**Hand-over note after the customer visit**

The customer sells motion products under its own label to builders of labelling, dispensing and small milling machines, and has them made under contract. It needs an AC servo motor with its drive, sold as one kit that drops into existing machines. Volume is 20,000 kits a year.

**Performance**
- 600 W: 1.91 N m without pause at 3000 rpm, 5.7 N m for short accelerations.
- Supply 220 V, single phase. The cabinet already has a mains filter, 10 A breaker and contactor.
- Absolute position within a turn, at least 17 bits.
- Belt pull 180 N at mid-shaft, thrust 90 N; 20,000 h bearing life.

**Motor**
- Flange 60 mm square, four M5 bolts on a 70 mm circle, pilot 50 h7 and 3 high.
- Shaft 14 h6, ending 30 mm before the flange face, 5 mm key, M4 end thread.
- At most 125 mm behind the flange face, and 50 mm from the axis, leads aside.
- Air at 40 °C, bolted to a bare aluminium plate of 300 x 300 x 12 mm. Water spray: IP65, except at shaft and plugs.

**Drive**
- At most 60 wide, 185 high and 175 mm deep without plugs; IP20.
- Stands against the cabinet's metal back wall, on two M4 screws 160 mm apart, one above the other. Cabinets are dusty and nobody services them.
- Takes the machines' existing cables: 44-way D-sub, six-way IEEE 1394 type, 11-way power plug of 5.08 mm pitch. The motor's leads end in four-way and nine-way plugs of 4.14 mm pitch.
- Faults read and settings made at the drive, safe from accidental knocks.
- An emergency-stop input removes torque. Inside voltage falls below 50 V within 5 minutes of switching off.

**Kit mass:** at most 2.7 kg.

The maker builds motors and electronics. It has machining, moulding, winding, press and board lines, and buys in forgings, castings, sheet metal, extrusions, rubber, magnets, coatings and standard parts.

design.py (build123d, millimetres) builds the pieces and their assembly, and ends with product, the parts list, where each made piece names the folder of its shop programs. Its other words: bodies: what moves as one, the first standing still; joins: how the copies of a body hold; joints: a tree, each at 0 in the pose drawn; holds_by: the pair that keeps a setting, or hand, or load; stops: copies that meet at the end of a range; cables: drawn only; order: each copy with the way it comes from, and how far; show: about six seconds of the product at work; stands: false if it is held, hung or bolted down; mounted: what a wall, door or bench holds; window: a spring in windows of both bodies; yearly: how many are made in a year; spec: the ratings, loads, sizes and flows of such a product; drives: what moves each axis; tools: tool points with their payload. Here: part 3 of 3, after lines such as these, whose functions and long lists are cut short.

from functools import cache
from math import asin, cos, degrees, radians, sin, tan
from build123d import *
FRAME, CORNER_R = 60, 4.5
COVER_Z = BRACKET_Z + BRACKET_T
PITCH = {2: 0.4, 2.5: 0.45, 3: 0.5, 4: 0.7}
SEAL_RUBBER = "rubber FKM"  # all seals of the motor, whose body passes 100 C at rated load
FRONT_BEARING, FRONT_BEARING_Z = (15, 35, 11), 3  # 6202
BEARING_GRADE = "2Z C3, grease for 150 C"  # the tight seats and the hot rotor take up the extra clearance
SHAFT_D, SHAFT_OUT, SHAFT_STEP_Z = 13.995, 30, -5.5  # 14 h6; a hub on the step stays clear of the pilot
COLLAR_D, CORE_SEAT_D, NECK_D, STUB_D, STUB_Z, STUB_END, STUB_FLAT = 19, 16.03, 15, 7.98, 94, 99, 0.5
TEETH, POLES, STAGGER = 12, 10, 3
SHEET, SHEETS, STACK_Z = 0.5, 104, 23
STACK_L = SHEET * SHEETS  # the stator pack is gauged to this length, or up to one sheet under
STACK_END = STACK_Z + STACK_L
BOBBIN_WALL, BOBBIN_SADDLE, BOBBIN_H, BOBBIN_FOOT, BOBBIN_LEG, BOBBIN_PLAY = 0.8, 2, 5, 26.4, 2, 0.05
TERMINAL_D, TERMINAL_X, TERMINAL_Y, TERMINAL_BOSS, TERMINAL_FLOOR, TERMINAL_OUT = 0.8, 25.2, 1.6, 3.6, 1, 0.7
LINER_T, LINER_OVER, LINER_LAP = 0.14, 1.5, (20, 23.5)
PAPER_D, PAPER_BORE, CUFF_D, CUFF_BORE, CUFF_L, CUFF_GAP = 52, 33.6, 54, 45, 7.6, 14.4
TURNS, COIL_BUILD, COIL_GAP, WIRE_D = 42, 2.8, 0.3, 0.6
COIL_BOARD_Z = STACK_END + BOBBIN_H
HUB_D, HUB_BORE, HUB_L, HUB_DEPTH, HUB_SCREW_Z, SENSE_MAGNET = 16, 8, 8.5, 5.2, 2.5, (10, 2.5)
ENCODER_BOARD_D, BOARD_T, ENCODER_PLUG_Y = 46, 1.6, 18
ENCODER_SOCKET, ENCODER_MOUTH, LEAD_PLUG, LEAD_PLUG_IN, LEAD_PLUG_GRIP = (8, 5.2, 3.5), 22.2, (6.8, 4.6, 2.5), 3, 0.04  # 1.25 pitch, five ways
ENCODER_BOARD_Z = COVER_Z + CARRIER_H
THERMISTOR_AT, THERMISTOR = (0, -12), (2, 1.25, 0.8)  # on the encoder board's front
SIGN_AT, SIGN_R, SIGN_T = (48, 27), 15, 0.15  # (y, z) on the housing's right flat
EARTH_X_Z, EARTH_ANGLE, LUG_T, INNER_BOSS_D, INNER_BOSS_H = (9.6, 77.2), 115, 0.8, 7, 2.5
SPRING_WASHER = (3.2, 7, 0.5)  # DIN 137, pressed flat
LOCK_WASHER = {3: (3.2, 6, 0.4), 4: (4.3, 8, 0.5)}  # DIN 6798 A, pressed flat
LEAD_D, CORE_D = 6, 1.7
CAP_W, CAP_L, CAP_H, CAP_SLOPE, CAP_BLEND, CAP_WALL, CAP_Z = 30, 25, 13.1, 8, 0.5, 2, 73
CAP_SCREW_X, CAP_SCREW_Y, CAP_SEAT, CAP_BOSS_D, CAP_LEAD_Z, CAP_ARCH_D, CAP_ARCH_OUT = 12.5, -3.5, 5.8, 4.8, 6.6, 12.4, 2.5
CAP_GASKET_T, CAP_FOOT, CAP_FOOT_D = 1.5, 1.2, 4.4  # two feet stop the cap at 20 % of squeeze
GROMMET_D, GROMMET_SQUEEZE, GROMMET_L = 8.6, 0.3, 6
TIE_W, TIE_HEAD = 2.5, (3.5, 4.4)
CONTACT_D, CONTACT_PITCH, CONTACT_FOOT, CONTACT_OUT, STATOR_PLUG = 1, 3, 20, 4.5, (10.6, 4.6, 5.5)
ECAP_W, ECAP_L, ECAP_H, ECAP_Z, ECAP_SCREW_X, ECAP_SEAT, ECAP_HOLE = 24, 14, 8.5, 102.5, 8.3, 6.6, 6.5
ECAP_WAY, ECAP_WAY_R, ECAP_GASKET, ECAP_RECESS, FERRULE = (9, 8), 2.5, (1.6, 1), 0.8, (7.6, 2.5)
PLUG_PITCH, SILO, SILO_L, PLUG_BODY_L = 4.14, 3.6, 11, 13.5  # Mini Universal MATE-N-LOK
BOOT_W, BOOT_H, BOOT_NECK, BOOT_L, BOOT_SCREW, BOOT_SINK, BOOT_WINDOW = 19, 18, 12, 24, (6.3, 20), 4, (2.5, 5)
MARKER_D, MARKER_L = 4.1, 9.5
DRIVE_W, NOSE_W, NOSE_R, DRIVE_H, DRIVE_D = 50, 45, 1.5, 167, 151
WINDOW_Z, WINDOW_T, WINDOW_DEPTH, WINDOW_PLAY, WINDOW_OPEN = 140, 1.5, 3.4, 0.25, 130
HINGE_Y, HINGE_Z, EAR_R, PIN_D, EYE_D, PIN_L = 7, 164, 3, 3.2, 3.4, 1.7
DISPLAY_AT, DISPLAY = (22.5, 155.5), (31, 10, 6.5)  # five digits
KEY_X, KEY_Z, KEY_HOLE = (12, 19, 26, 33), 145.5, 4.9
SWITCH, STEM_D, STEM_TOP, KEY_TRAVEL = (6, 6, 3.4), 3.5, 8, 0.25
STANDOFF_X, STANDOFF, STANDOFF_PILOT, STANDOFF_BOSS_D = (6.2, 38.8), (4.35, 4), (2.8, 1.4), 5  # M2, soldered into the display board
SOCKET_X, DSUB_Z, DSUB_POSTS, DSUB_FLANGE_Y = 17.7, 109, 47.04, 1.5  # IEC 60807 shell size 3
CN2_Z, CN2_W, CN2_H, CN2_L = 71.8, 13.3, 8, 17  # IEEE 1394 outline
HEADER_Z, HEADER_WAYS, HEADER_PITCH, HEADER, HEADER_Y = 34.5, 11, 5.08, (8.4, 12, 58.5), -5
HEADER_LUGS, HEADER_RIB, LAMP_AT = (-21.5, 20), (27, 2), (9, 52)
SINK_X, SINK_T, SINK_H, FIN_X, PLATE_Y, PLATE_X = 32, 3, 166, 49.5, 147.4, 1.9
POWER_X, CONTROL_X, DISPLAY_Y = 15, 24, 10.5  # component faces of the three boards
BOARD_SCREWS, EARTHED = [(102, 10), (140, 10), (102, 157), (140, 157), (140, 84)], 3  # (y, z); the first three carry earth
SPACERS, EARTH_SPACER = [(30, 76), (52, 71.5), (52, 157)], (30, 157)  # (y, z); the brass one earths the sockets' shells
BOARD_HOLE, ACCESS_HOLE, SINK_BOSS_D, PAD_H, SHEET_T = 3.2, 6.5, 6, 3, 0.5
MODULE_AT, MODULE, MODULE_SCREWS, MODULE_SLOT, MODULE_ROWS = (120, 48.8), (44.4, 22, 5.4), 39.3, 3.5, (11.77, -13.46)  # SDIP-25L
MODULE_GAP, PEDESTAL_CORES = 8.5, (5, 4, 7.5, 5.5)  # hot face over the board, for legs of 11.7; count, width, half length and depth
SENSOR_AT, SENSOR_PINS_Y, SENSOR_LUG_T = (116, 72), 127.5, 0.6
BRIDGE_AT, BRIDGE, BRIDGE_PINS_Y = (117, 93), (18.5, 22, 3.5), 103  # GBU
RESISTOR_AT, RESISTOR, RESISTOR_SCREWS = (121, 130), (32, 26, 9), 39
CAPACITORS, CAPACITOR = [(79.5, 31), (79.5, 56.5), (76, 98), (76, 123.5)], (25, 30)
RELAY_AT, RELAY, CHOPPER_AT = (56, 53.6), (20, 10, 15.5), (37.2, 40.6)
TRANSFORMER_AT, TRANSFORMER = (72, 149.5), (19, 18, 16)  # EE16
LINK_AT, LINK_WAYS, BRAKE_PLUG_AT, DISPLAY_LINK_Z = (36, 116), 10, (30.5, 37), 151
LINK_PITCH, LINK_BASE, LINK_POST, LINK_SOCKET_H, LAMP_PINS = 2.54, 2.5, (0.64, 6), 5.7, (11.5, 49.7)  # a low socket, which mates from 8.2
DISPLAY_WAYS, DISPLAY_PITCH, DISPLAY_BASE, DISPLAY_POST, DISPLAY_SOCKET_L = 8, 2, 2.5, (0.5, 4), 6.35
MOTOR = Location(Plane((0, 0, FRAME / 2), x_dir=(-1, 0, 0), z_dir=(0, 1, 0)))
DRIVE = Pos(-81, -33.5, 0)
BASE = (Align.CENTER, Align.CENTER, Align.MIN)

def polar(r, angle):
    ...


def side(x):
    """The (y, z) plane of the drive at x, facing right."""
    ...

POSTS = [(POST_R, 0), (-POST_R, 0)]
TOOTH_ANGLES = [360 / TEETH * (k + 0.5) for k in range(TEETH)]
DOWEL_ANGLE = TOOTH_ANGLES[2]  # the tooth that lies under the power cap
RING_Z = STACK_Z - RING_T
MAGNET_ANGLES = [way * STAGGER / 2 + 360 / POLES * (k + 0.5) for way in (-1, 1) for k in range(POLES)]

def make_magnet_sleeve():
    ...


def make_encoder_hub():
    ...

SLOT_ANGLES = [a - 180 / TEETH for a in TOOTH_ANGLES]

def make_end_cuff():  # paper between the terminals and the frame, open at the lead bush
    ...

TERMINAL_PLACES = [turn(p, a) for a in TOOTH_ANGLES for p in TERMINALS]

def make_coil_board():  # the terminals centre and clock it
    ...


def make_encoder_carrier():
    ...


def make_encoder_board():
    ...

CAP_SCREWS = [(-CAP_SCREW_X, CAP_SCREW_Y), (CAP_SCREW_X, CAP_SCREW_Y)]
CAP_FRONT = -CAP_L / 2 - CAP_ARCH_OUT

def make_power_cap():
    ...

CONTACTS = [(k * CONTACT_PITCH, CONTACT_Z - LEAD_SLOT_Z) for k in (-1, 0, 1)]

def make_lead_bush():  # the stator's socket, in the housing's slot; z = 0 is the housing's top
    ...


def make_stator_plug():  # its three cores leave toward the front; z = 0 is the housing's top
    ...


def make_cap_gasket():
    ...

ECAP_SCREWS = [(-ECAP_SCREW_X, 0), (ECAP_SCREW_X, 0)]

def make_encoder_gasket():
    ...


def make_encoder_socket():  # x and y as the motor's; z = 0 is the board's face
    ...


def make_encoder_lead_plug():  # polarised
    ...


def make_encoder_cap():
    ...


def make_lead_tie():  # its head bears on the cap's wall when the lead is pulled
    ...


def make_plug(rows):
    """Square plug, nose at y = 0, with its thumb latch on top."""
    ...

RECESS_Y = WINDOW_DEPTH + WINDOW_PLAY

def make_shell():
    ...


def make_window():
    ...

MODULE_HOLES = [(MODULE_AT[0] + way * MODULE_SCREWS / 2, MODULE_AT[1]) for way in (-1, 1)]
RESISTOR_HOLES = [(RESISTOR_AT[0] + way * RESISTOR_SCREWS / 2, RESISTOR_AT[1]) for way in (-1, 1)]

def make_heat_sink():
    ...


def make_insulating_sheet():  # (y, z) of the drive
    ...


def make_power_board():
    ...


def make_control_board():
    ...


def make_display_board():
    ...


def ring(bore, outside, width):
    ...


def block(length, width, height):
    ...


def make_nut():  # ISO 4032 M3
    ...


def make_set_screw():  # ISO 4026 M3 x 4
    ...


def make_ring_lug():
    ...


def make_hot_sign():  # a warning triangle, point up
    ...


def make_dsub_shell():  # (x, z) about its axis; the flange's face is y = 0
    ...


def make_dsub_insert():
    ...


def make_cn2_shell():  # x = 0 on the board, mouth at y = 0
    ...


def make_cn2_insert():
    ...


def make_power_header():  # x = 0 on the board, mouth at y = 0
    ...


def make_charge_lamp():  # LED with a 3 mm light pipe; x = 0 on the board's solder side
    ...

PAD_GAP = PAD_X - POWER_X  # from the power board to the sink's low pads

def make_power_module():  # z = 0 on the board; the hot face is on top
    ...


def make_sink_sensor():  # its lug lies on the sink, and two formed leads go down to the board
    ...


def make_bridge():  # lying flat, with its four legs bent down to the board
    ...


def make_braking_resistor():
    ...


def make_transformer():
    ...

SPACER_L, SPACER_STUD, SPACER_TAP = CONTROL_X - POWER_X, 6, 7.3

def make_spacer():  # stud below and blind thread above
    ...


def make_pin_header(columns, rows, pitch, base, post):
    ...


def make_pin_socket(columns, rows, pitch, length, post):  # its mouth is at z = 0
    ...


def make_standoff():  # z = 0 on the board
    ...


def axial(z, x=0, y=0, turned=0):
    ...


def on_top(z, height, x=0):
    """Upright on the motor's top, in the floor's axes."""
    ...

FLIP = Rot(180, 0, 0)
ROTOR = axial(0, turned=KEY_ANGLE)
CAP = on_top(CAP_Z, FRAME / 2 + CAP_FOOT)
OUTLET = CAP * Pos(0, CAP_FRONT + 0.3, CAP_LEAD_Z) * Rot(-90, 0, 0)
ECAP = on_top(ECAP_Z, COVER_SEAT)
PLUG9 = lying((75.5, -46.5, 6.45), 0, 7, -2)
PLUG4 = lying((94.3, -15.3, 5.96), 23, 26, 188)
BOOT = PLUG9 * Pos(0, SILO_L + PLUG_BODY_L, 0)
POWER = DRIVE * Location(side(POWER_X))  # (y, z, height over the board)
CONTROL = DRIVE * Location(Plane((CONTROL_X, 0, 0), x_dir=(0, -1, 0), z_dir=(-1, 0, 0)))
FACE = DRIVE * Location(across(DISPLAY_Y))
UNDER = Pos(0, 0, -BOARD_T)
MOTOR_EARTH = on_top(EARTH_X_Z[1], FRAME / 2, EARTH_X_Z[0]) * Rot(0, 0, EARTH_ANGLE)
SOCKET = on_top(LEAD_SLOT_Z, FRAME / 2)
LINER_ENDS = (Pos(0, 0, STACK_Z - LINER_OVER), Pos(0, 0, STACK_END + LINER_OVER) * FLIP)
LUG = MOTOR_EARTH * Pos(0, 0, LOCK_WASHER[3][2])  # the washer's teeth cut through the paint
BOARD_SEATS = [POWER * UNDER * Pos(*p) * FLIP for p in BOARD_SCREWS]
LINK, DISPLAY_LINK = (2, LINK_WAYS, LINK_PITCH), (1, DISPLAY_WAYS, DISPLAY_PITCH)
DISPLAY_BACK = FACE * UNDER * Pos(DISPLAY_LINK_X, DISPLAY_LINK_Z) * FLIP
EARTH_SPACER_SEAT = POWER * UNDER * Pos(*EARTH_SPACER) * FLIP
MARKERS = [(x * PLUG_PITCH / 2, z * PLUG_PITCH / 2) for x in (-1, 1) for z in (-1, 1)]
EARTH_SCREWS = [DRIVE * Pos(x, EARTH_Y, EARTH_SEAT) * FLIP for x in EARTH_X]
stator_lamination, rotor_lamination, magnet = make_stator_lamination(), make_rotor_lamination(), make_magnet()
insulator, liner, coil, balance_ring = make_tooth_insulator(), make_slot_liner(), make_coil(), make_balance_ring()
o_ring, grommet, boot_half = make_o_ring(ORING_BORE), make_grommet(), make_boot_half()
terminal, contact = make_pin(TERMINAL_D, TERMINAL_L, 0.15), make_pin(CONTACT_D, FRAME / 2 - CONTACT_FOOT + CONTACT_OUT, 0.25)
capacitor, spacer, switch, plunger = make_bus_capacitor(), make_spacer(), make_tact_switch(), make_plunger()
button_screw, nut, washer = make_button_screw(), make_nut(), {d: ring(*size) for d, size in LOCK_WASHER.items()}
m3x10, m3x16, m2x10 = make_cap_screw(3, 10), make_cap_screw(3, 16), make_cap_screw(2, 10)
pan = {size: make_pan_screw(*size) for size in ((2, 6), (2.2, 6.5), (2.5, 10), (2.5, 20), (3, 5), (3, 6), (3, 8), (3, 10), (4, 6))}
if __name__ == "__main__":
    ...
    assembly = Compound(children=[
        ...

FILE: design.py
        *[ROTOR * Pos(0, 0, STACK_Z + k // POLES * STACK_L / 2) * Rot(0, 0, a) * magnet for k, a in enumerate(MAGNET_ANGLES)],  # Magnet
        ROTOR * Pos(0, 0, RING_Z) * make_magnet_sleeve(),  # Magnet sleeve-1
        ROTOR * Pos(0, 0, STUB_Z) * make_encoder_hub(),  # Encoder hub-1
        ROTOR * Pos(0, STUB_D / 2 - STUB_FLAT + 4, STUB_Z + HUB_SCREW_Z) * Rot(-90, 0, 0) * make_set_screw(),  # Set screw-1
        ROTOR * Pos(0, 0, STUB_Z + HUB_L - SENSE_MAGNET[1]) * Cylinder(SENSE_MAGNET[0] / 2, SENSE_MAGNET[1], align=BASE),  # Encoder magnet-1
        *[axial(STACK_Z + k * SHEET) * stator_lamination for k in range(SHEETS)],  # Stator lamination
        *[axial(0, turned=a) * end * liner for a in SLOT_ANGLES for end in LINER_ENDS],  # Slot liner
        *[axial(STACK_Z, turned=a) * FLIP * insulator for a in TOOTH_ANGLES],  # Tooth insulator
        *[axial(STACK_END, turned=a) * insulator for a in TOOTH_ANGLES],  # Tooth insulator
        *[axial(STACK_Z + STACK_L / 2, turned=a) * coil for a in TOOTH_ANGLES],  # Coil
        *[axial(STACK_END + TERMINAL_FLOOR, x, y) * terminal for x, y in TERMINAL_PLACES],  # Coil terminal
        axial(COIL_BOARD_Z) * make_coil_board(),  # Coil board-1
        axial(STACK_END) * make_end_cuff(),  # End cuff-1
        axial(STACK_Z - BOBBIN_H - LINER_T) * ring(PAPER_BORE, PAPER_D, LINER_T),  # End paper-1
        LUG * make_ring_lug(),  # Earth lug-1
        LUG * Pos(0, 0, LUG_T) * pan[3, 5],  # Motor earth screw-1
        *[place * washer[3] for place in (MOTOR_EARTH, EARTH_SPACER_SEAT)],  # Lock washer
        axial(COVER_Z) * make_encoder_carrier(),  # Encoder carrier-1
        axial(ENCODER_BOARD_Z + BOARD_T) * Rot(0, 180, 0) * make_encoder_board(),  # Encoder board-1
        axial(ENCODER_BOARD_Z) * make_encoder_socket(),  # Encoder connector-1
        axial(ENCODER_BOARD_Z) * make_encoder_lead_plug(),  # Encoder lead plug-1
        axial(ENCODER_BOARD_Z, *THERMISTOR_AT) * FLIP * block(*THERMISTOR),  # Encoder thermistor-1
        Location(side(FRAME / 2)) * Pos(*SIGN_AT) * make_hot_sign(),  # Hot-surface sign-1
        *[axial(ENCODER_BOARD_Z + BOARD_T, x, y) * pan[2.5, 20] for x, y in POSTS],  # Encoder screw
        SOCKET * make_lead_bush(),  # Lead bush-1
        *[SOCKET * Pos(x, y, CONTACT_FOOT - FRAME / 2) * contact for x, y in CONTACTS],  # Stator contact
        SOCKET * make_stator_plug(),  # Stator plug-1
        on_top(CAP_Z, FRAME / 2) * make_cap_gasket(),  # Cap gasket-1
        CAP * make_power_cap(),  # Power cap-1
        *[CAP * Pos(x, y, CAP_SEAT) * m2x10 for x, y in CAP_SCREWS],  # Power cap screw
        ECAP * make_encoder_cap(),  # Encoder cap-1
        *[ECAP * Pos(x, y, ECAP_SEAT) * pan[2.5, 10] for x, y in ECAP_SCREWS],  # Encoder cap screw
        *[place * grommet for place in (OUTLET, ECAP * Pos(0, 0, ECAP_RECESS))],  # Grommet
        ECAP * make_encoder_gasket(),  # Encoder gasket-1
        ECAP * Pos(0, 0, ECAP_RECESS - FERRULE[1]) * ring(LEAD_D, *FERRULE),  # Lead ferrule-1
        OUTLET * Pos(0, 0, GROMMET_L + TIE_HEAD[1] / 2) * make_lead_tie(),  # Lead tie-1
        PLUG4 * make_plug(2),  # Power plug-1
        PLUG9 * make_plug(3),  # Encoder plug-1
        *[BOOT * Rot(0, a, 0) * boot_half for a in (0, 180)],  # Plug boot half
        *[BOOT * Rot(0, a, 0) * Pos(BOOT_SCREW[0], BOOT_SCREW[1] - 2, BOOT_NECK / 2 - BOOT_SINK) * pan[2.2, 6.5] for a in (0, 180)],  # Boot screw
        DRIVE * make_heat_sink(),  # Heat sink-1
        DRIVE * make_shell(),  # Shell-1
        DRIVE * make_window(),  # Window-1
        *[place * washer[4] for place in EARTH_SCREWS],  # Drive earth washer
        *[place * Pos(0, 0, LOCK_WASHER[4][2]) * pan[4, 6] for place in EARTH_SCREWS],  # Drive earth screw
        DRIVE * Location(side(SINK_X - SHEET_T)) * make_insulating_sheet(),  # Insulating sheet-1
        POWER * Pos(*RESISTOR_AT, PAD_GAP) * FLIP * make_braking_resistor(),  # Braking resistor-1
        *[POWER * Pos(*p, PAD_GAP - 1.5) * FLIP * pan[3, 6] for p in RESISTOR_HOLES],  # Resistor screw
        POWER * UNDER * make_power_board(),  # Power board-1
        *[place * ring(*SPRING_WASHER) for place in BOARD_SEATS[:EARTHED]],  # Spring washer
        *[place * Pos(0, 0, SPRING_WASHER[2] * (k < EARTHED)) * pan[3, 8] for k, place in enumerate(BOARD_SEATS)],  # Board screw
        POWER * Pos(*MODULE_AT) * make_power_module(),  # Power module-1
        *[POWER * Pos(*p, MODULE_GAP - MODULE[2]) * FLIP * pan[3, 10] for p in MODULE_HOLES],  # Module screw
        POWER * Pos(*BRIDGE_AT) * make_bridge(),  # Bridge rectifier-1
        POWER * Pos(*BRIDGE_AT, PAD_GAP - BRIDGE[2]) * FLIP * pan[3, 8],  # Bridge screw-1
        POWER * Pos(*SENSOR_AT) * make_sink_sensor(),  # Sink sensor-1
        POWER * Pos(*SENSOR_AT, PAD_GAP - SENSOR_LUG_T) * FLIP * pan[3, 6],  # Sensor screw-1
        *[POWER * Pos(*p) * capacitor for p in CAPACITORS],  # Bus capacitor
        POWER * Pos(*RELAY_AT) * block(*RELAY),  # Inrush relay-1
        POWER * Pos(*TRANSFORMER_AT) * make_transformer(),  # Transformer-1
        POWER * Pos(*BRAKE_PLUG_AT) * block(6, 10, 9),  # Resistor connector-1
        DRIVE * Pos(POWER_X, HEADER_Y, HEADER_Z) * make_power_header(),  # Power header-1
        DRIVE * Pos(POWER_X - BOARD_T, 0, LAMP_AT[1]) * make_charge_lamp(),  # Charge lamp-1
        POWER * Pos(*LINK_AT) * make_pin_header(*LINK, LINK_BASE, LINK_POST),  # Board link header-1
        POWER * Pos(*LINK_AT, SPACER_L - LINK_SOCKET_H) * make_pin_socket(*LINK, LINK_SOCKET_H, LINK_POST),  # Board link socket-1
        *[POWER * Pos(*p) * spacer for p in SPACERS],  # Spacer
        *[POWER * UNDER * Pos(*p) * FLIP * nut for p in SPACERS],  # Spacer nut
        POWER * Pos(*EARTH_SPACER) * make_spacer(),  # Earth spacer-1
        EARTH_SPACER_SEAT * Pos(0, 0, LOCK_WASHER[3][2]) * make_nut(),  # Earth spacer nut-1
        *[POWER * Pos(*p, SPACER_L + BOARD_T) * pan[3, 8] for p in (*SPACERS, EARTH_SPACER)],  # Spacer screw
        CONTROL * UNDER * make_control_board(),  # Control board-1
        DRIVE * Pos(SOCKET_X, DSUB_FLANGE_Y, DSUB_Z) * make_dsub_shell(),  # Control socket shell-1
        DRIVE * Pos(SOCKET_X, DSUB_FLANGE_Y, DSUB_Z) * make_dsub_insert(),  # Control socket insert-1
        DRIVE * Pos(CONTROL_X, -1.5, CN2_Z) * make_cn2_shell(),  # Encoder socket shell-1
        DRIVE * Pos(CONTROL_X, -1.5, CN2_Z) * make_cn2_insert(),  # Encoder socket insert-1
        DISPLAY_BACK * make_pin_header(*DISPLAY_LINK, DISPLAY_BASE, DISPLAY_POST),  # Display link-1
        DISPLAY_BACK * Pos(0, 0, DISPLAY_BASE) * make_pin_socket(*DISPLAY_LINK, DISPLAY_SOCKET_L, DISPLAY_POST),  # Display socket-1
        FACE * UNDER * make_display_board(),  # Display board-1
        *[FACE * Pos(x, KEY_Z) * make_standoff() for x in STANDOFF_X],  # Display standoff
        *[FACE * Pos(x, KEY_Z, DISPLAY_Y - RECESS_Y) * pan[2, 6] for x in STANDOFF_X],  # Display screw
        FACE * Pos(*DISPLAY_AT) * block(*DISPLAY),  # Display-1
        *[FACE * Pos(x, KEY_Z) * switch for x in KEY_X],  # Key switch
        *[FACE * Pos(x, KEY_Z) * plunger for x in KEY_X],  # Key plunger
    ])


# ---------------------------------------------------------------- product
def copies(name, last, first=1):
    return [f"{name}-{k}" for k in range(first, last + 1)]


def made(folder, material, finish, **more):
    return {"folder": folder, "material": material, "finish": finish, **more}


def bought(name, material, finish, grams, **more):
    return {"bought": name, "material": material, "finish": finish, "grams": grams, **more}


def thread(d, z0, z1, male=False):
    return {"male": male, "d": d, "pitch": PITCH[d], "from": [0, 0, z0], "to": [0, 0, z1]}


def put(names, way=None, travel=20, **more):
    names = [names] if isinstance(names, str) else names
    return {"put": names, **({"from": list(way), "travel": travel} if way else {}), **more}


def stacked(name, sheets, way):
    return {"group": name, "steps": [put(sheets[0]), *[put(sheet, way, 2) for sheet in sheets[1:]]]}


def at(place, *point):
    return [round(v, 2) for v in (place * Pos(*point)).position]


def toward(place, *way):
    return [round(v, 4) for v in (place * Pos(*way)).position - place.position]


def cable(d, finish, points, start=None, end=None):
    """A smooth run through points, which leaves along start and arrives along end."""
    points = [Vector(*p) for p in points]
    ways = [(b - a).normalized() + (c - b).normalized() for a, b, c in zip(points, points[1:], points[2:])]
    ways = [Vector(*start) if start else points[1] - points[0], *ways, Vector(*end) if end else points[-1] - points[-2]]
    return {"d": d, "finish": finish, "through": [["frame", [round(v, 2) for v in p], [round(v, 3) for v in w.normalized()]] for p, w in zip(points, ways)]}


FRONT, REAR, LEFT, RIGHT, UP, DOWN = (0, -1, 0), (0, 1, 0), (-1, 0, 0), (1, 0, 0), (0, 0, 1), (0, 0, -1)
STATOR_SHEETS, ROTOR_SHEETS = copies("Stator lamination", SHEETS), copies("Rotor lamination", SHEETS)
MAGNETS, COILS, LINERS, BOBBINS = copies("Magnet", 2 * POLES), copies("Coil", TEETH), copies("Slot liner", 2 * TEETH), copies("Tooth insulator", 2 * TEETH)
FRONT_RINGS, REAR_RINGS = ([f"{end} bearing {which} ring-1" for which in ("outer", "inner")] for end in ("Front", "Rear"))
COIL_TERMINALS, STATOR_CONTACTS = copies("Coil terminal", 2 * TEETH), copies("Stator contact", 3)
ROTOR_PACKS = {"front pack": ROTOR_SHEETS[SHEETS // 2 - 1::-1], "rear pack": ROTOR_SHEETS[SHEETS // 2:]}
POWER_PARTS = ["Power module-1", "Bridge rectifier-1", "Sink sensor-1", *copies("Bus capacitor", len(CAPACITORS)), "Inrush relay-1", "Transformer-1", "Resistor connector-1", "Power header-1", "Board link header-1"]
CN1, CN2 = ["Control socket shell-1", "Control socket insert-1"], ["Encoder socket shell-1", "Encoder socket insert-1"]
LOCKED = {"Encoder hub-1": ["Set screw-1"], "Front flange-1": copies("Retainer screw", 3), "Rear bracket-1": copies("Encoder screw", 2),
          "Housing-1": [*copies("Body screw", 8), *copies("Cover screw", 4), *copies("Power cap screw", 2)], "Encoder cover-1": copies("Encoder cap screw", 2)}
BLACK_PAINT, BLACK_PLASTIC, RUBBER = "#202028 paint", "#202028 plastic", "black rubber"
PAPER = f"aramid laminate insulation paper {LINER_T}, class F, 7 kV"
DSUB, FIREWIRE = "D-sub HD44 right-angle socket with 4-40 jack posts", "IEEE 1394 six-way upright socket"
TACTILE, KEYS = "tactile switch 6 x 6 x 8, 12 V 50 mA", dict(enumerate(("mode key", "up key", "down key", "set key"), 1))
SPACER_THREADS = [thread(3, SPACER_L - SPACER_TAP, SPACER_L), thread(3, 0, -SPACER_STUD, male=True)]

PLUG_REAR = SILO_L + PLUG_BODY_L
LEAD_HEIGHT = FRAME + CAP_FOOT + CAP_LEAD_Z
JACKET_END = (0, CAP_Z - 5, LEAD_HEIGHT)
POWER_LEAD = [JACKET_END, (0, CAP_Z + CAP_FRONT, LEAD_HEIGHT), (5, 46, 74), (17, 35, 89), (32, 35, 107), (43, 43, 116), (53, 53, 118), (66, 63, 113),
              (79, 70, 98), (92, 69, 78), (101, 57, 60), (108, 38, 41), at(PLUG4, 0, PLUG_REAR + 18, 0)]
ENCODER_LEAD = [at(ECAP, 0, 0, ECAP_RECESS - FERRULE[1]), (0, ECAP_Z, FRAME + 8), (3, 99, 80), (12, 94, 88), (26, 93, 91), (43, 99, 87), (57, 105, 75), (67, 100, 57),
                (72, 83, 38), (75, 59, 24), (75.5, 38, 18), at(BOOT, 0, BOOT_L, 0), at(BOOT, 0, 12, 0)]
PHASES = ("red plastic", "blue plastic", "brown plastic")


def core_inside(x):
    """From the jacket's end to the stator plug."""
    return [(x / 2, *JACKET_END[1:]), at(SOCKET, x, CONTACTS[0][1] + 1.1 - STATOR_PLUG[1], STATOR_PLUG[2] - 1.2)]

def resistor_wire(dz):
    (y, z), x, lane = BRAKE_PLUG_AT, 24.5 + dz, 94.5
    points = [(POWER_X + 9, y, z + dz), (33 + dz, y - 1.5, 29), (31 + dz, 34, 19), (27 + dz, 52, 14.5), (x, 80, 14.5), (x, 91, 19.5), (x, lane, 32),
              (x, lane, 105), (24.5, lane + 2, RESISTOR_AT[1] + 5 + dz), (24.5, RESISTOR_AT[0] - RESISTOR[0] / 2, RESISTOR_AT[1] + 9 + dz)]
    return cable(CORE_D, "white plastic", [at(DRIVE, *p) for p in points], RIGHT, REAR)


product = {
    "name": "AC servo motor, 600 W, with drive",
    "yearly": 20000,
    "pieces": {
        "Housing": made("housing", "aluminium 6063-T6", BLACK_PAINT),
        "Front flange": made("front_flange", "aluminium A380", "aluminium", inside=BLACK_PAINT),  # painted black, with its face and pilot turned bright
        "Rear bracket": made("rear_bracket", "aluminium A380", BLACK_PAINT),
        "Encoder cover": made("encoder_cover", "aluminium A380", BLACK_PAINT),
        "Bearing retainer": made("bearing_retainer", "steel DC01", "zinc steel"),
        "Shaft": made("shaft", "steel C45", "steel"),
        "Balance ring": made("balance_ring", "brass C360", "brass"),
        "Rotor lamination": made("rotor_lamination", "electrical steel M400-50A", "steel"),
        "Magnet sleeve": made("magnet_sleeve", "stainless steel 304", "stainless steel"),
        "Encoder hub": made("encoder_hub", "brass C360", "brass"),
        "Stator lamination": made("stator_lamination", "electrical steel M400-50A", "steel"),
        "Tooth insulator": made("tooth_insulator", "PPS-GF40", "#e8e2cf plastic"),
        "Coil board": made("coil_board", "FR4", "green plastic"),
        "Encoder carrier": made("encoder_carrier", "PBT-GF30", BLACK_PLASTIC),
        "Encoder board": made("encoder_board", "FR4", "green plastic"),
        "Lead bush": made("lead_bush", "PA6-GF30 V0", BLACK_PLASTIC),
        "Cap gasket": made("cap_gasket", SEAL_RUBBER, RUBBER),
        "Encoder gasket": made("encoder_gasket", SEAL_RUBBER, RUBBER),
        "Power cap": made("power_cap", "PA6-GF30 V0", BLACK_PLASTIC),
        "Encoder cap": made("encoder_cap", "PA6-GF30 V0", BLACK_PLASTIC),
        "Heat sink": made("heat_sink", "aluminium A380", "aluminium"),
        "Shell": made("shell", "PC-ABS V0", "#e4e2e4 plastic"),
        "Window": made("window", "PC V0", "#2a2838 plastic", flexible=True),  # its 1.5 ears spring over the pins and press on their collars; smoked, not opaque
        "Insulating sheet": made("insulating_sheet", "PC V0", BLACK_PLASTIC),
        "Power board": made("power_board", "FR4", "green plastic"),
        "Control board": made("control_board", "FR4", "green plastic"),
        "Display board": made("display_board", "FR4", "green plastic"),
        "Body screw": {"bought": "ISO4762 M3x10", "finish": "zinc steel"},
        "Cover screw": {"bought": "ISO4762 M3x16", "finish": "zinc steel"},
        "Power cap screw": {"bought": "ISO4762 M2x10", "finish": "zinc steel"},
        "Encoder cap screw": {"bought": "ISO7045 M2.5x10"},
        "Retainer screw": {"bought": "ISO7380 M2.5x6"},
        "Encoder screw": {"bought": "ISO7045 M2.5x20"},
        "Motor earth screw": {"bought": "ISO7045 M3x5"},
        "Set screw": {"bought": "ISO4026 M3x4"},
        "Boot screw": {"bought": "TAPPING 2.2x6.5"},
        "Drive earth screw": {"bought": "ISO7045 M4x6"},
        "Resistor screw": {"bought": "ISO7045 M3x6"},
        "Board screw": {"bought": "ISO7045 M3x8"},
        "Module screw": {"bought": "ISO7045 M3x10"},
        "Bridge screw": {"bought": "ISO7045 M3x8"},
        "Spacer screw": {"bought": "ISO7045 M3x8"},
        "Spacer nut": {"bought": "ISO4032 M3", "material": "PA6", "finish": "white plastic"},
        "Earth spacer nut": {"bought": "ISO4032 M3"},
        "Spring washer": {"bought": "DIN137 M3"},
        "Sensor screw": {"bought": "ISO7045 M3x6"},
        "Display screw": {"bought": "ISO7045 M2x6", "finish": "blackened steel"},
        "Front bearing outer ring": {"bought": "BEARING 6202", "grade": BEARING_GRADE},
        "Front bearing inner ring": {"bought": "BEARING 6202", "grade": BEARING_GRADE},
        "Rear bearing outer ring": {"bought": "BEARING 6001", "grade": BEARING_GRADE},
        "Rear bearing inner ring": {"bought": "BEARING 6001", "grade": BEARING_GRADE},
        "O-ring": {"bought": "ORING 52x1.5", "material": SEAL_RUBBER},
        "Front O-ring": {"bought": "ORING 51x1.5", "material": SEAL_RUBBER},
        "Stator dowel": {"bought": "ISO2338 2x4"},
        "Encoder magnet": {"bought": "MAGNET 10x2.5", "grade": "N35SH"},  # magnetised across its diameter
        "Lip seal": bought("rotary shaft lip seal 15 x 28 x 4", SEAL_RUBBER, RUBBER, 3),
        "Wave washer": bought("wave spring washer 22 x 27.5 for a 6001 bearing, free height 2.2", "spring steel", "blackened steel", 0.6, flexible=True),
        "Key": bought("parallel key DIN 6885 5 x 5 x 22 with jacking hole", "steel C45", "steel", 3.8),
        "Circlip": bought("circlip DIN 471 15 x 1", "spring steel", "blackened steel", 0.7, flexible=True),
        "Magnet": bought("arc magnet NdFeB N48SH 26 x 7.9 x 3.05, nickel plated", "NdFeB", "nickel", 4.3),
        "Slot liner": bought(f"{PAPER}, creased", "card", "#efe6c8 plastic", 0.2),
        "End cuff": bought(f"{PAPER}, cuffed strip", "card", "#efe6c8 plastic", 0.3),
        "End paper": bought(f"{PAPER}, ring {PAPER_BORE} x {PAPER_D}", "card", "#efe6c8 plastic", 0.2),
        "Coil terminal": bought(f"tinned terminal pin {TERMINAL_D} with a knurled shank", "phosphor bronze", "tin", 0.03),
        "Stator contact": bought(f"tinned contact pin {CONTACT_D} with a knurled shank, 9 A", "brass C260", "tin", 0.1),
        "Stator plug": bought("polarised socket housing with crimp contacts, 3 ways, 3.0 pitch, 600 V 8.5 A, 125 C", "PA6-GF30 V0", "white plastic", 0.5),
        "Encoder lead plug": bought("polarised crimp housing, 5 ways, 1.25 pitch, 125 C", "PA6-GF30", "white plastic", 0.1),
        "Lead ferrule": bought("crimp ferrule for a 6 mm cable", "brass C260", "tin", 0.35),
        "Coil": bought(f"enamelled copper wire {WIRE_D}, class F, {TURNS} turns", "copper", "copper", 13.5),
        "Earth lug": bought("ring terminal M3 for 0.75 mm2", "copper", "tin", 0.3),
        "Lock washer": bought("serrated lock washer DIN 6798 A for M3", "spring steel", "zinc steel", 0.05),
        "Drive earth washer": bought("serrated lock washer DIN 6798 A for M4", "spring steel", "zinc steel", 0.1),
        "Lead tie": bought("cable tie 2.5 x 100, heat stabilised, cut short", "PA6", "black plastic", 0.1),
        "Encoder connector": bought("side-entry wire-to-board header, 5 ways, 1.25 pitch, 125 C", "PA6-GF30", "white plastic", 0.3),
        "Encoder thermistor": bought("chip thermistor NTC 10k, 2 x 1.25, 150 C", "ceramic", "black plastic", 0.01),
        "Hot-surface sign": bought("self-adhesive hot-surface warning triangle, side 26, printed aluminium foil, 150 C", "aluminium 1050-H14", "#f0c010 paint", 0.1),
        "Grommet": bought("cable sealing grommet 6 x 9.2 x 6", SEAL_RUBBER, RUBBER, 0.3),
        "Power plug": bought("Mini Universal MATE-N-LOK plug, 4 ways, 600 V 9 A", "PA6", BLACK_PLASTIC, 3),
        "Encoder plug": bought("Mini Universal MATE-N-LOK plug, 9 ways", "PA6", BLACK_PLASTIC, 5),
        "Plug boot half": bought("strain relief half for a 9-way MATE-N-LOK plug", "PA6", BLACK_PLASTIC, 2),
        "Braking resistor": bought("thick-film braking resistor 50 ohm 40 W on a ceramic base, with flying leads", "ceramic", "#e6e4dc plastic", 22),
        "Power module": bought("IGBT power module STGIPS20K60, 600 V 18 A", "epoxy", "black plastic", 13),
        "Bridge rectifier": bought("bridge rectifier GBU8J, 600 V 8 A", "epoxy", "black plastic", 4),
        "Sink sensor": bought("ring-lug thermistor NTC 100k, insulated to 2.7 kV", "brass C260", "tin", 1),
        "Bus capacitor": bought("electrolytic capacitor 270 uF 400 V 105 C, 1.5 A ripple, 25 x 30", "aluminium 1050-H14", "#28304a plastic", 24),
        "Inrush relay": bought("relay G5Q-1A, coil 12 V, contact 250 V 10 A", "PBT-GF30", "black plastic", 6.5),
        "Transformer": bought("flyback transformer EE16, 8 W, 15 V and 5 V, triple-insulated secondary", "ferrite", "#d8b92a plastic", 9),
        "Resistor connector": bought("wire-to-board connector, 2 ways, 5.08 pitch, 10 A", "PA6", "white plastic", 1),
        "Power header": bought("terminal block header, 11 ways, 5.08 pitch, 320 V 12 A", "PA6", "black plastic", 5),
        "Charge lamp": bought("red LED in a right-angle holder with a 3 mm light pipe", "PC", "#701818 plastic", 0.4),
        "Board link header": bought("pin header 2 x 10, 2.54 pitch", "PBT-GF30", "black plastic", 1.2),
        "Board link socket": bought("low-profile socket header 2 x 10, 2.54 pitch, 5.7 high", "PBT-GF30", "black plastic", 1.2),
        "Spacer": bought("hexagon spacer M3 x 9 with a 6 stud", "PA6", "white plastic", 0.25, threads=SPACER_THREADS),
        "Earth spacer": bought("brass hexagon spacer M3 x 9 with a 6 stud", "brass C360", "nickel", 1.9, threads=SPACER_THREADS),
        "Display standoff": bought("solder-in standoff M2 x 4", "steel DC01", "tin", 0.4, threads=[thread(2, -STANDOFF_PILOT[1], STANDOFF[1])]),
        "Control socket shell": bought(DSUB, "steel DC01", "nickel", 7),
        "Control socket insert": bought(DSUB, "PBT-GF30", "black plastic", 9),
        "Encoder socket shell": bought(FIREWIRE, "brass C260", "nickel", 2),
        "Encoder socket insert": bought(FIREWIRE, "PBT-GF30", "black plastic", 1),
        "Display link": bought("surface-mount pin header, 8 ways, 2.0 pitch", "PBT-GF30", "black plastic", 0.3),
        "Display socket": bought("right-angle socket header, 8 ways, 2.0 pitch", "PBT-GF30", "black plastic", 0.4),
        "Display": bought("LED display, five digits of seven segments, red", "epoxy", "#401414 plastic", 2.5),
        "Key switch": bought(TACTILE, "PA6", "black plastic", 0.2),
        "Key plunger": bought(TACTILE, "PA6", "black plastic", 0.04),
    },
    "bodies": {
        "frame": ["Housing-1"],
        "rotor": ["Shaft-1", "Key-1", "Circlip-1", FRONT_RINGS[1], REAR_RINGS[1], *copies("Balance ring", 2), *ROTOR_SHEETS, *MAGNETS,
                  "Magnet sleeve-1", "Encoder hub-1", "Set screw-1", "Encoder magnet-1"],
        "window": ["Window-1"],
        **{key: [f"Key plunger-{k}"] for k, key in KEYS.items()},
    },
    "joins": [
        *[[a, b, "press"] for pack in (STATOR_SHEETS, *ROTOR_PACKS.values()) for a, b in zip(pack, pack[1:])],  # peg into pit, in the die
        *[[sheet, "Housing-1", "press"] for sheet in STATOR_SHEETS],  # shrunk in, with the housing at 170 C
        *[[sheet, "Shaft-1", "press"] for sheet in ROTOR_SHEETS],
        *[[liner, COILS[k // 2 - k % 2], "glue"] for k, liner in enumerate(LINERS)],  # impregnating varnish
        *[[bobbin, STATOR_SHEETS[0 if k < TEETH else -1], "glue"] for k, bobbin in enumerate(BOBBINS)],
        *[[coil, bobbin, "glue"] for coil, bobbin in zip(COILS, BOBBINS)],
        ["End paper-1", BOBBINS[0], "glue"], ["End cuff-1", STATOR_SHEETS[-1], "glue"],
        *[[pin, BOBBINS[TEETH + k // 2], "press"] for k, pin in enumerate(COIL_TERMINALS)],
        *[[pin, part, "solder"] for k, pin in enumerate(COIL_TERMINALS) for part in (COILS[k // 2], "Coil board-1")],
        *[[pin, part, join] for pin in STATOR_CONTACTS for part, join in (("Lead bush-1", "press"), ("Coil board-1", "solder"), ("Stator plug-1", "press"))],
        ["Stator dowel-1", "Housing-1", "press"],
        *[[magnet, ROTOR_SHEETS[SHEETS // 4 + k // POLES * SHEETS // 2], "magnet"] for k, magnet in enumerate(MAGNETS)],  # and glued along all its sheets
        *[[part, "Shaft-1", "press"] for part in ("Key-1", FRONT_RINGS[1], REAR_RINGS[1], *copies("Balance ring", 2))],
        *[[part, "Magnet sleeve-1", "glue"] for part in (*MAGNETS, *copies("Balance ring", 2))],  # epoxy fills the sleeve, down to the core
        ["Encoder magnet-1", "Encoder hub-1", "glue"],
        [FRONT_RINGS[0], "Front flange-1", "glue"],  # retaining compound: the warm aluminium would let the ring creep
        *[[screw, part, "glue"] for part, screws in LOCKED.items() for screw in screws],  # thread locker
        ["Lip seal-1", "Front flange-1", "press"],
        ["Lead bush-1", "Housing-1", "glue"],
        ["Grommet-1", "Power cap-1", "press"], ["Grommet-2", "Encoder cap-1", "press"],
        ["Encoder lead plug-1", "Encoder connector-1", "press"],
        ["Encoder connector-1", "Encoder board-1", "solder"],
        ["Encoder thermistor-1", "Encoder board-1", "solder"],
        ["Hot-surface sign-1", "Housing-1", "glue"],
        ["Insulating sheet-1", "Heat sink-1", "glue"],
        *[[part, "Power board-1", "solder"] for part in (*POWER_PARTS, "Charge lamp-1")],
        *[[part, "Control board-1", "solder"] for part in (CN1[1], CN2[0], "Board link socket-1", "Display socket-1")],
        *[[part, "Display board-1", "solder"] for part in ("Display link-1", "Display-1", *copies("Key switch", 4), *copies("Display standoff", 2))],
        ["Shell-1", "Heat sink-1", "snap"],
    ],
    "joints": [
        {"name": "shaft", "type": "hinge", "on": "frame", "moves": "rotor", "at": at(MOTOR, 0, 0, FRONT_BEARING_Z + FRONT_BEARING[2] / 2), "axis": list(REAR)},
        {"name": "window", "type": "hinge", "on": "frame", "moves": "window", "at": at(DRIVE, NOSE_W / 2, HINGE_Y, HINGE_Z), "axis": list(LEFT),
         "range": [0, WINDOW_OPEN], "holds_by": ["Window-1", "Shell-1"]},
        *[{"name": key, "type": "slide", "on": "frame", "moves": key, "at": at(FACE, x, KEY_Z, SWITCH[2]), "axis": list(REAR), "range": [0, KEY_TRAVEL]}
          for x, key in zip(KEY_X, KEYS.values())],
    ],
    "stops": [{"joint": "window", "at": end, "between": ["Window-1", "Shell-1"]} for end in (0, WINDOW_OPEN)]
    + [{"joint": key, "at": end, "between": [f"Key plunger-{k}", f"Key switch-{k}"]} for k, key in KEYS.items() for end in (0, KEY_TRAVEL)],
    # Direct drive, 3000 rpm. With hot magnets: 0.52 N m/A, so 1.91 N m at 3.7 A; 5.7 N m at 12 A, where teeth and hinges begin to saturate.
    # 2.6 ohm and 34 V for each 1000 rpm between two leads.
    "drives": [{"joint": "shaft", "by": ["Coil-1", "Magnet-1"], "rated": 1.91, "peak": 5.7, "speed": 18000}],
    "tools": [{"on": "Shaft-1", "at": at(MOTOR, 0, 0, -SHAFT_OUT / 2), "payload_kg": 18}],
    # Rails: mains 220 V 6 A at header L1, L2, each fused 10 A; bus 310 V 2.3 A from the bridge, on 1080 uF (1.4 A of ripple a can); 15 V 0.1 A (gate drive, on the bus's minus)
    #   and isolated 5 V 1 A from the flyback supply; 3.3 V 0.2 A from the control board's regulator; from the machine, at CN1: 24 V for inputs and outputs (50 mA each), 5 V for step and direction.
    # The relay bridges the inrush resistor only while the mains is there and the bus is over 210 V. The charge lamp's resistor, 100 kohm, bleeds the bus from 310 to 50 V in 3.3 minutes.
    # Motor, 3.7 A rated and 12 A peak: power module (18 A), header U, V, W, the machine's extension cable, power plug, power lead (4 x 0.75), stator plug, coil board.
    # Earth: the sink's two screws; through three board screws to the header's PE and on to the motor's housing, and through the brass spacer to the shells of CN1 and CN2.
    # Encoder, 5 V 40 mA and RS-485: CN2, the machine's extension cable, encoder plug, encoder lead, its plug on the encoder board. The board's thermistor is read over the same line and trips the drive.
    # Cores and jackets of both motor leads are rated for 125 C.
    # Braking resistor, 7.6 A peak and 0.9 A rms, fused 1.6 A: a link from P to D in the machine's plug, resistor connector, two wires, brake IGBT. There is no holding brake and no fan.
    # Module, bridge and resistor lie on the sink in thermal paste; the module shuts down above 27 A, and when the sensor on the sink reaches 95 C.
    # Emergency stop: an input of CN1, whose optocoupler darkens all six gate couplers; the machine's builder wires it to the supply's contactor too.
    "cables": [
        cable(LEAD_D, RUBBER, POWER_LEAD, FRONT, toward(PLUG4, 0, -1, 0)),
        cable(LEAD_D + 1.4, RUBBER, POWER_LEAD[-2:], Vector(*POWER_LEAD[-1]) - Vector(*POWER_LEAD[-3]), toward(PLUG4, 0, -1, 0)),  # shrink sleeve
        *[cable(CORE_D, colour, [at(PLUG4, x / 2, PLUG_REAR + 18, z / 2), at(PLUG4, x, PLUG_REAR + MARKER_L, z), at(PLUG4, x, PLUG_REAR, z)], *[toward(PLUG4, 0, -1, 0)] * 2)
          for (x, z), colour in zip(MARKERS, ("red plastic", "yellow plastic", "brown plastic", "blue plastic"))],
        *[cable(MARKER_D, "white plastic", [at(PLUG4, x, PLUG_REAR + MARKER_L, z), at(PLUG4, x, PLUG_REAR, z)]) for x, z in MARKERS],  # marker sleeves
        *[cable(CORE_D, colour, core_inside(x), REAR, REAR) for (x, _), colour in zip(CONTACTS, PHASES)],
        cable(CORE_D, "yellow plastic", [(0, JACKET_END[1], LEAD_HEIGHT - CORE_D), at(LUG, 0, 7, 1.1)], REAR, toward(LUG, 0, -1, 0)),  # earth, green and yellow
        cable(LEAD_D, RUBBER, ENCODER_LEAD, UP, toward(BOOT, 0, -1, 0)),
        cable(LEAD_D + 0.9, RUBBER, ENCODER_LEAD[-3:-1], Vector(*ENCODER_LEAD[-2]) - Vector(*ENCODER_LEAD[-4]), toward(BOOT, 0, -1, 0)),  # shrink sleeve
        cable(2.6, "grey plastic", [ENCODER_LEAD[0], at(axial(ENCODER_BOARD_Z), 0, ENCODER_MOUTH - LEAD_PLUG_IN + LEAD_PLUG[1], -ENCODER_SOCKET[2] / 2)]),  # the encoder lead's five cores
        cable(2.6, "grey plastic", [ENCODER_LEAD[-1], at(BOOT, 0, 0, 0)]),
        *[resistor_wire(dz) for dz in (-2.5, 2.5)],
    ],
    "order": [
        put("Housing-1"), put("Stator dowel-1", toward(MOTOR, *polar(1, DOWEL_ANGLE), 0), 6),
        # Three packs leave the dies ready stacked.
        stacked("stator pack", STATOR_SHEETS, REAR), *[stacked(name, sheets, way) for (name, sheets), way in zip(ROTOR_PACKS.items(), (FRONT, REAR))],
        {"group": "stator", "steps": [
            put("@stator pack"), put(LINERS[::2], REAR, 56), put(LINERS[1::2], REAR, 56),
            *[put(end[k::2], way, 8) for end, way in ((BOBBINS[:TEETH], FRONT), (BOBBINS[TEETH:], REAR)) for k in (0, 1)],
            put(COIL_TERMINALS, REAR, 6), put(COILS, in_place="wound"), put("Coil board-1", REAR, 8), put("End paper-1", FRONT, 5), put("End cuff-1", REAR, 10)]},
        put("@stator", REAR, 75),
        # The socket's contacts are soldered to the coil board through the housing's open rear.
        {"group": "stator socket", "steps": [put("Lead bush-1"), put(STATOR_CONTACTS, UP, 12)]},
        put("@stator socket", UP, 14),
        {"group": "rotor", "steps": [
            put("Shaft-1"), put("Balance ring-1", REAR, 82), put("@front pack", REAR, 80), put("@rear pack", REAR, 54),
            *[put(magnet, toward(ROTOR, *polar(1, a), 0), 6) for magnet, a in zip(MAGNETS, MAGNET_ANGLES)],
            put("Balance ring-2", REAR, 26), put("Magnet sleeve-1", REAR, 82), put(REAR_RINGS, REAR, 18)]},
        {"group": "front end", "steps": [
            put("Front flange-1"), put("Front O-ring-1", REAR, 8), put(FRONT_RINGS, REAR, 14), put("Bearing retainer-1", REAR, 5), put(copies("Retainer screw", 3), REAR, 10),
            put("@rotor", REAR, 50), put("Circlip-1", FRONT, 35), put("Lip seal-1", FRONT, 35), put("Key-1", toward(ROTOR, 0, 1, 0), 8)]},
        put("@front end", FRONT, 95), put(copies("Body screw", 4), FRONT, 15),
        {"group": "rear end", "steps": [put("Rear bracket-1"), put("O-ring-1", FRONT, 6), put("Wave washer-1", FRONT, 12)]},
        put("@rear end", REAR, 20), put(copies("Body screw", 8, 5), REAR, 15),
        put("Encoder hub-1", REAR, 8), put("Set screw-1", toward(ROTOR, 0, 1, 0), 8), put("Encoder magnet-1", REAR, 5), put("Encoder carrier-1", REAR, 16),
        {"group": "encoder", "steps": [put("Encoder board-1"), put(["Encoder connector-1", "Encoder thermistor-1"], FRONT, 5)]},
        put("@encoder", REAR, 8), put(copies("Encoder screw", 2), REAR, 22),
        put("O-ring-2", REAR, 20), put("Encoder cover-1", REAR, 22), put(copies("Cover screw", 4), REAR, 32),
        # Both leads come as finished harnesses, with their caps slid back along the jacket until they are plugged in.
        {"group": "encoder outlet", "steps": [put("Encoder cap-1"), put("Grommet-2", DOWN, 8), put("Lead ferrule-1", DOWN, 5)]},
        put("Encoder gasket-1", UP, 5), put("Encoder lead plug-1", UP, 14), put("@encoder outlet", UP, 10), put(copies("Encoder cap screw", 2), UP, 15),
        {"group": "power outlet", "steps": [put("Power cap-1"), put("Grommet-1", FRONT, 8), put("Lead tie-1", DOWN, 14)]},
        put("Cap gasket-1", UP, 8), put("Lock washer-1", UP, 8), put("Earth lug-1", UP, 8), put("Motor earth screw-1", UP, 10), put("Stator plug-1", UP, 8),
        put("@power outlet", UP, 15), put(copies("Power cap screw", 2), UP, 20), put("Hot-surface sign-1", RIGHT, 10),
        put("Power plug-1", UP),
        {"group": "encoder plug", "steps": [
            put("Encoder plug-1"), *[put(f"{name}-{k}", toward(BOOT, 0, 0, way), 12) for name in ("Plug boot half", "Boot screw") for k, way in ((1, 1), (2, -1))]]},
        put("@encoder plug", UP, 25),
        {"group": "power stage", "steps": [
            put("Power board-1"), *[put(part, RIGHT, 10) for part in POWER_PARTS], put("Charge lamp-1", LEFT, 8),
            put([*copies("Spacer", 3), "Earth spacer-1"], RIGHT, 12), put("Lock washer-2", LEFT, 8), put([*copies("Spacer nut", 3), "Earth spacer nut-1"], LEFT, 8)]},
        {"group": "display", "steps": [
            put("Display board-1"), put("Display-1", FRONT, 8), *[put([f"Key switch-{k}", f"Key plunger-{k}"], FRONT, 8) for k in KEYS],
            put(copies("Display standoff", 2), FRONT, 8), put("Display link-1", REAR, 8)]},
        {"group": "control stage", "steps": [put("Control board-1"), put(CN1, LEFT, 10), put(CN2, LEFT, 10), put(["Board link socket-1", "Display socket-1"], LEFT, 8), put("@display", FRONT, 10)]},
        {"group": "drive", "steps": [
            put("Heat sink-1"), put("Insulating sheet-1", LEFT, 35), put("Braking resistor-1", LEFT, 35), put(copies("Resistor screw", 2), LEFT, 35),
            put("@power stage", LEFT, 50), put(copies("Spring washer", EARTHED), LEFT, 15),
            put([*copies("Board screw", 5), *copies("Module screw", 2), "Bridge screw-1", "Sensor screw-1"], LEFT, 25),
            put("@control stage", RIGHT, 45), put(copies("Spacer screw", 4), RIGHT, 12),
            put("Shell-1", FRONT, 160), put(copies("Display screw", 2), FRONT, 12), put("Window-1", FRONT, 15),
            put(copies("Drive earth washer", 2), DOWN, 8), put(copies("Drive earth screw", 2), DOWN, 12)]},
        put("@drive", LEFT, 60),
    ],
    "show": [
        {"move": {"window": 120}, "seconds": 0.8},
        {"light": True, "seconds": 0.2},
        {"move": {"set key": KEY_TRAVEL}, "seconds": 0.15},
        {"move": {"set key": 0}, "seconds": 0.15},
        {"move": {"shaft": 90}, "seconds": 0.6},
        {"move": {"shaft": -180}, "seconds": 0.8},
        {"move": {"shaft": 1440}, "seconds": 2.6, "steady": True},
        {"move": {"window": 0}, "seconds": 0.8},
    ],
    "stands": False,
    "mounted": ["Front flange-1", "Heat sink-1"],  # the motor bolts to its machine, the drive to the cabinet's wall
    "spec": {
        "grams": 2400,
        "volts": 220, "watts": 600,
        "ip": 20,  # the drive; the motor is IP65 but for its shaft and plugs
        "mates": [["Front flange-1", "PCD 70"], ["Shaft-1", "M4"]],
        "loads": [{"on": "Shaft-1", "newtons": 180, "way": list(DOWN), "at": at(MOTOR, 0, 0, -SHAFT_OUT / 2)},
                  {"on": "Shaft-1", "newtons": 90, "way": list(REAR), "at": at(MOTOR, 0, 0, -SHAFT_OUT)},
                  {"joint": "shaft", "newton_metres": 5.7}],
    },
}
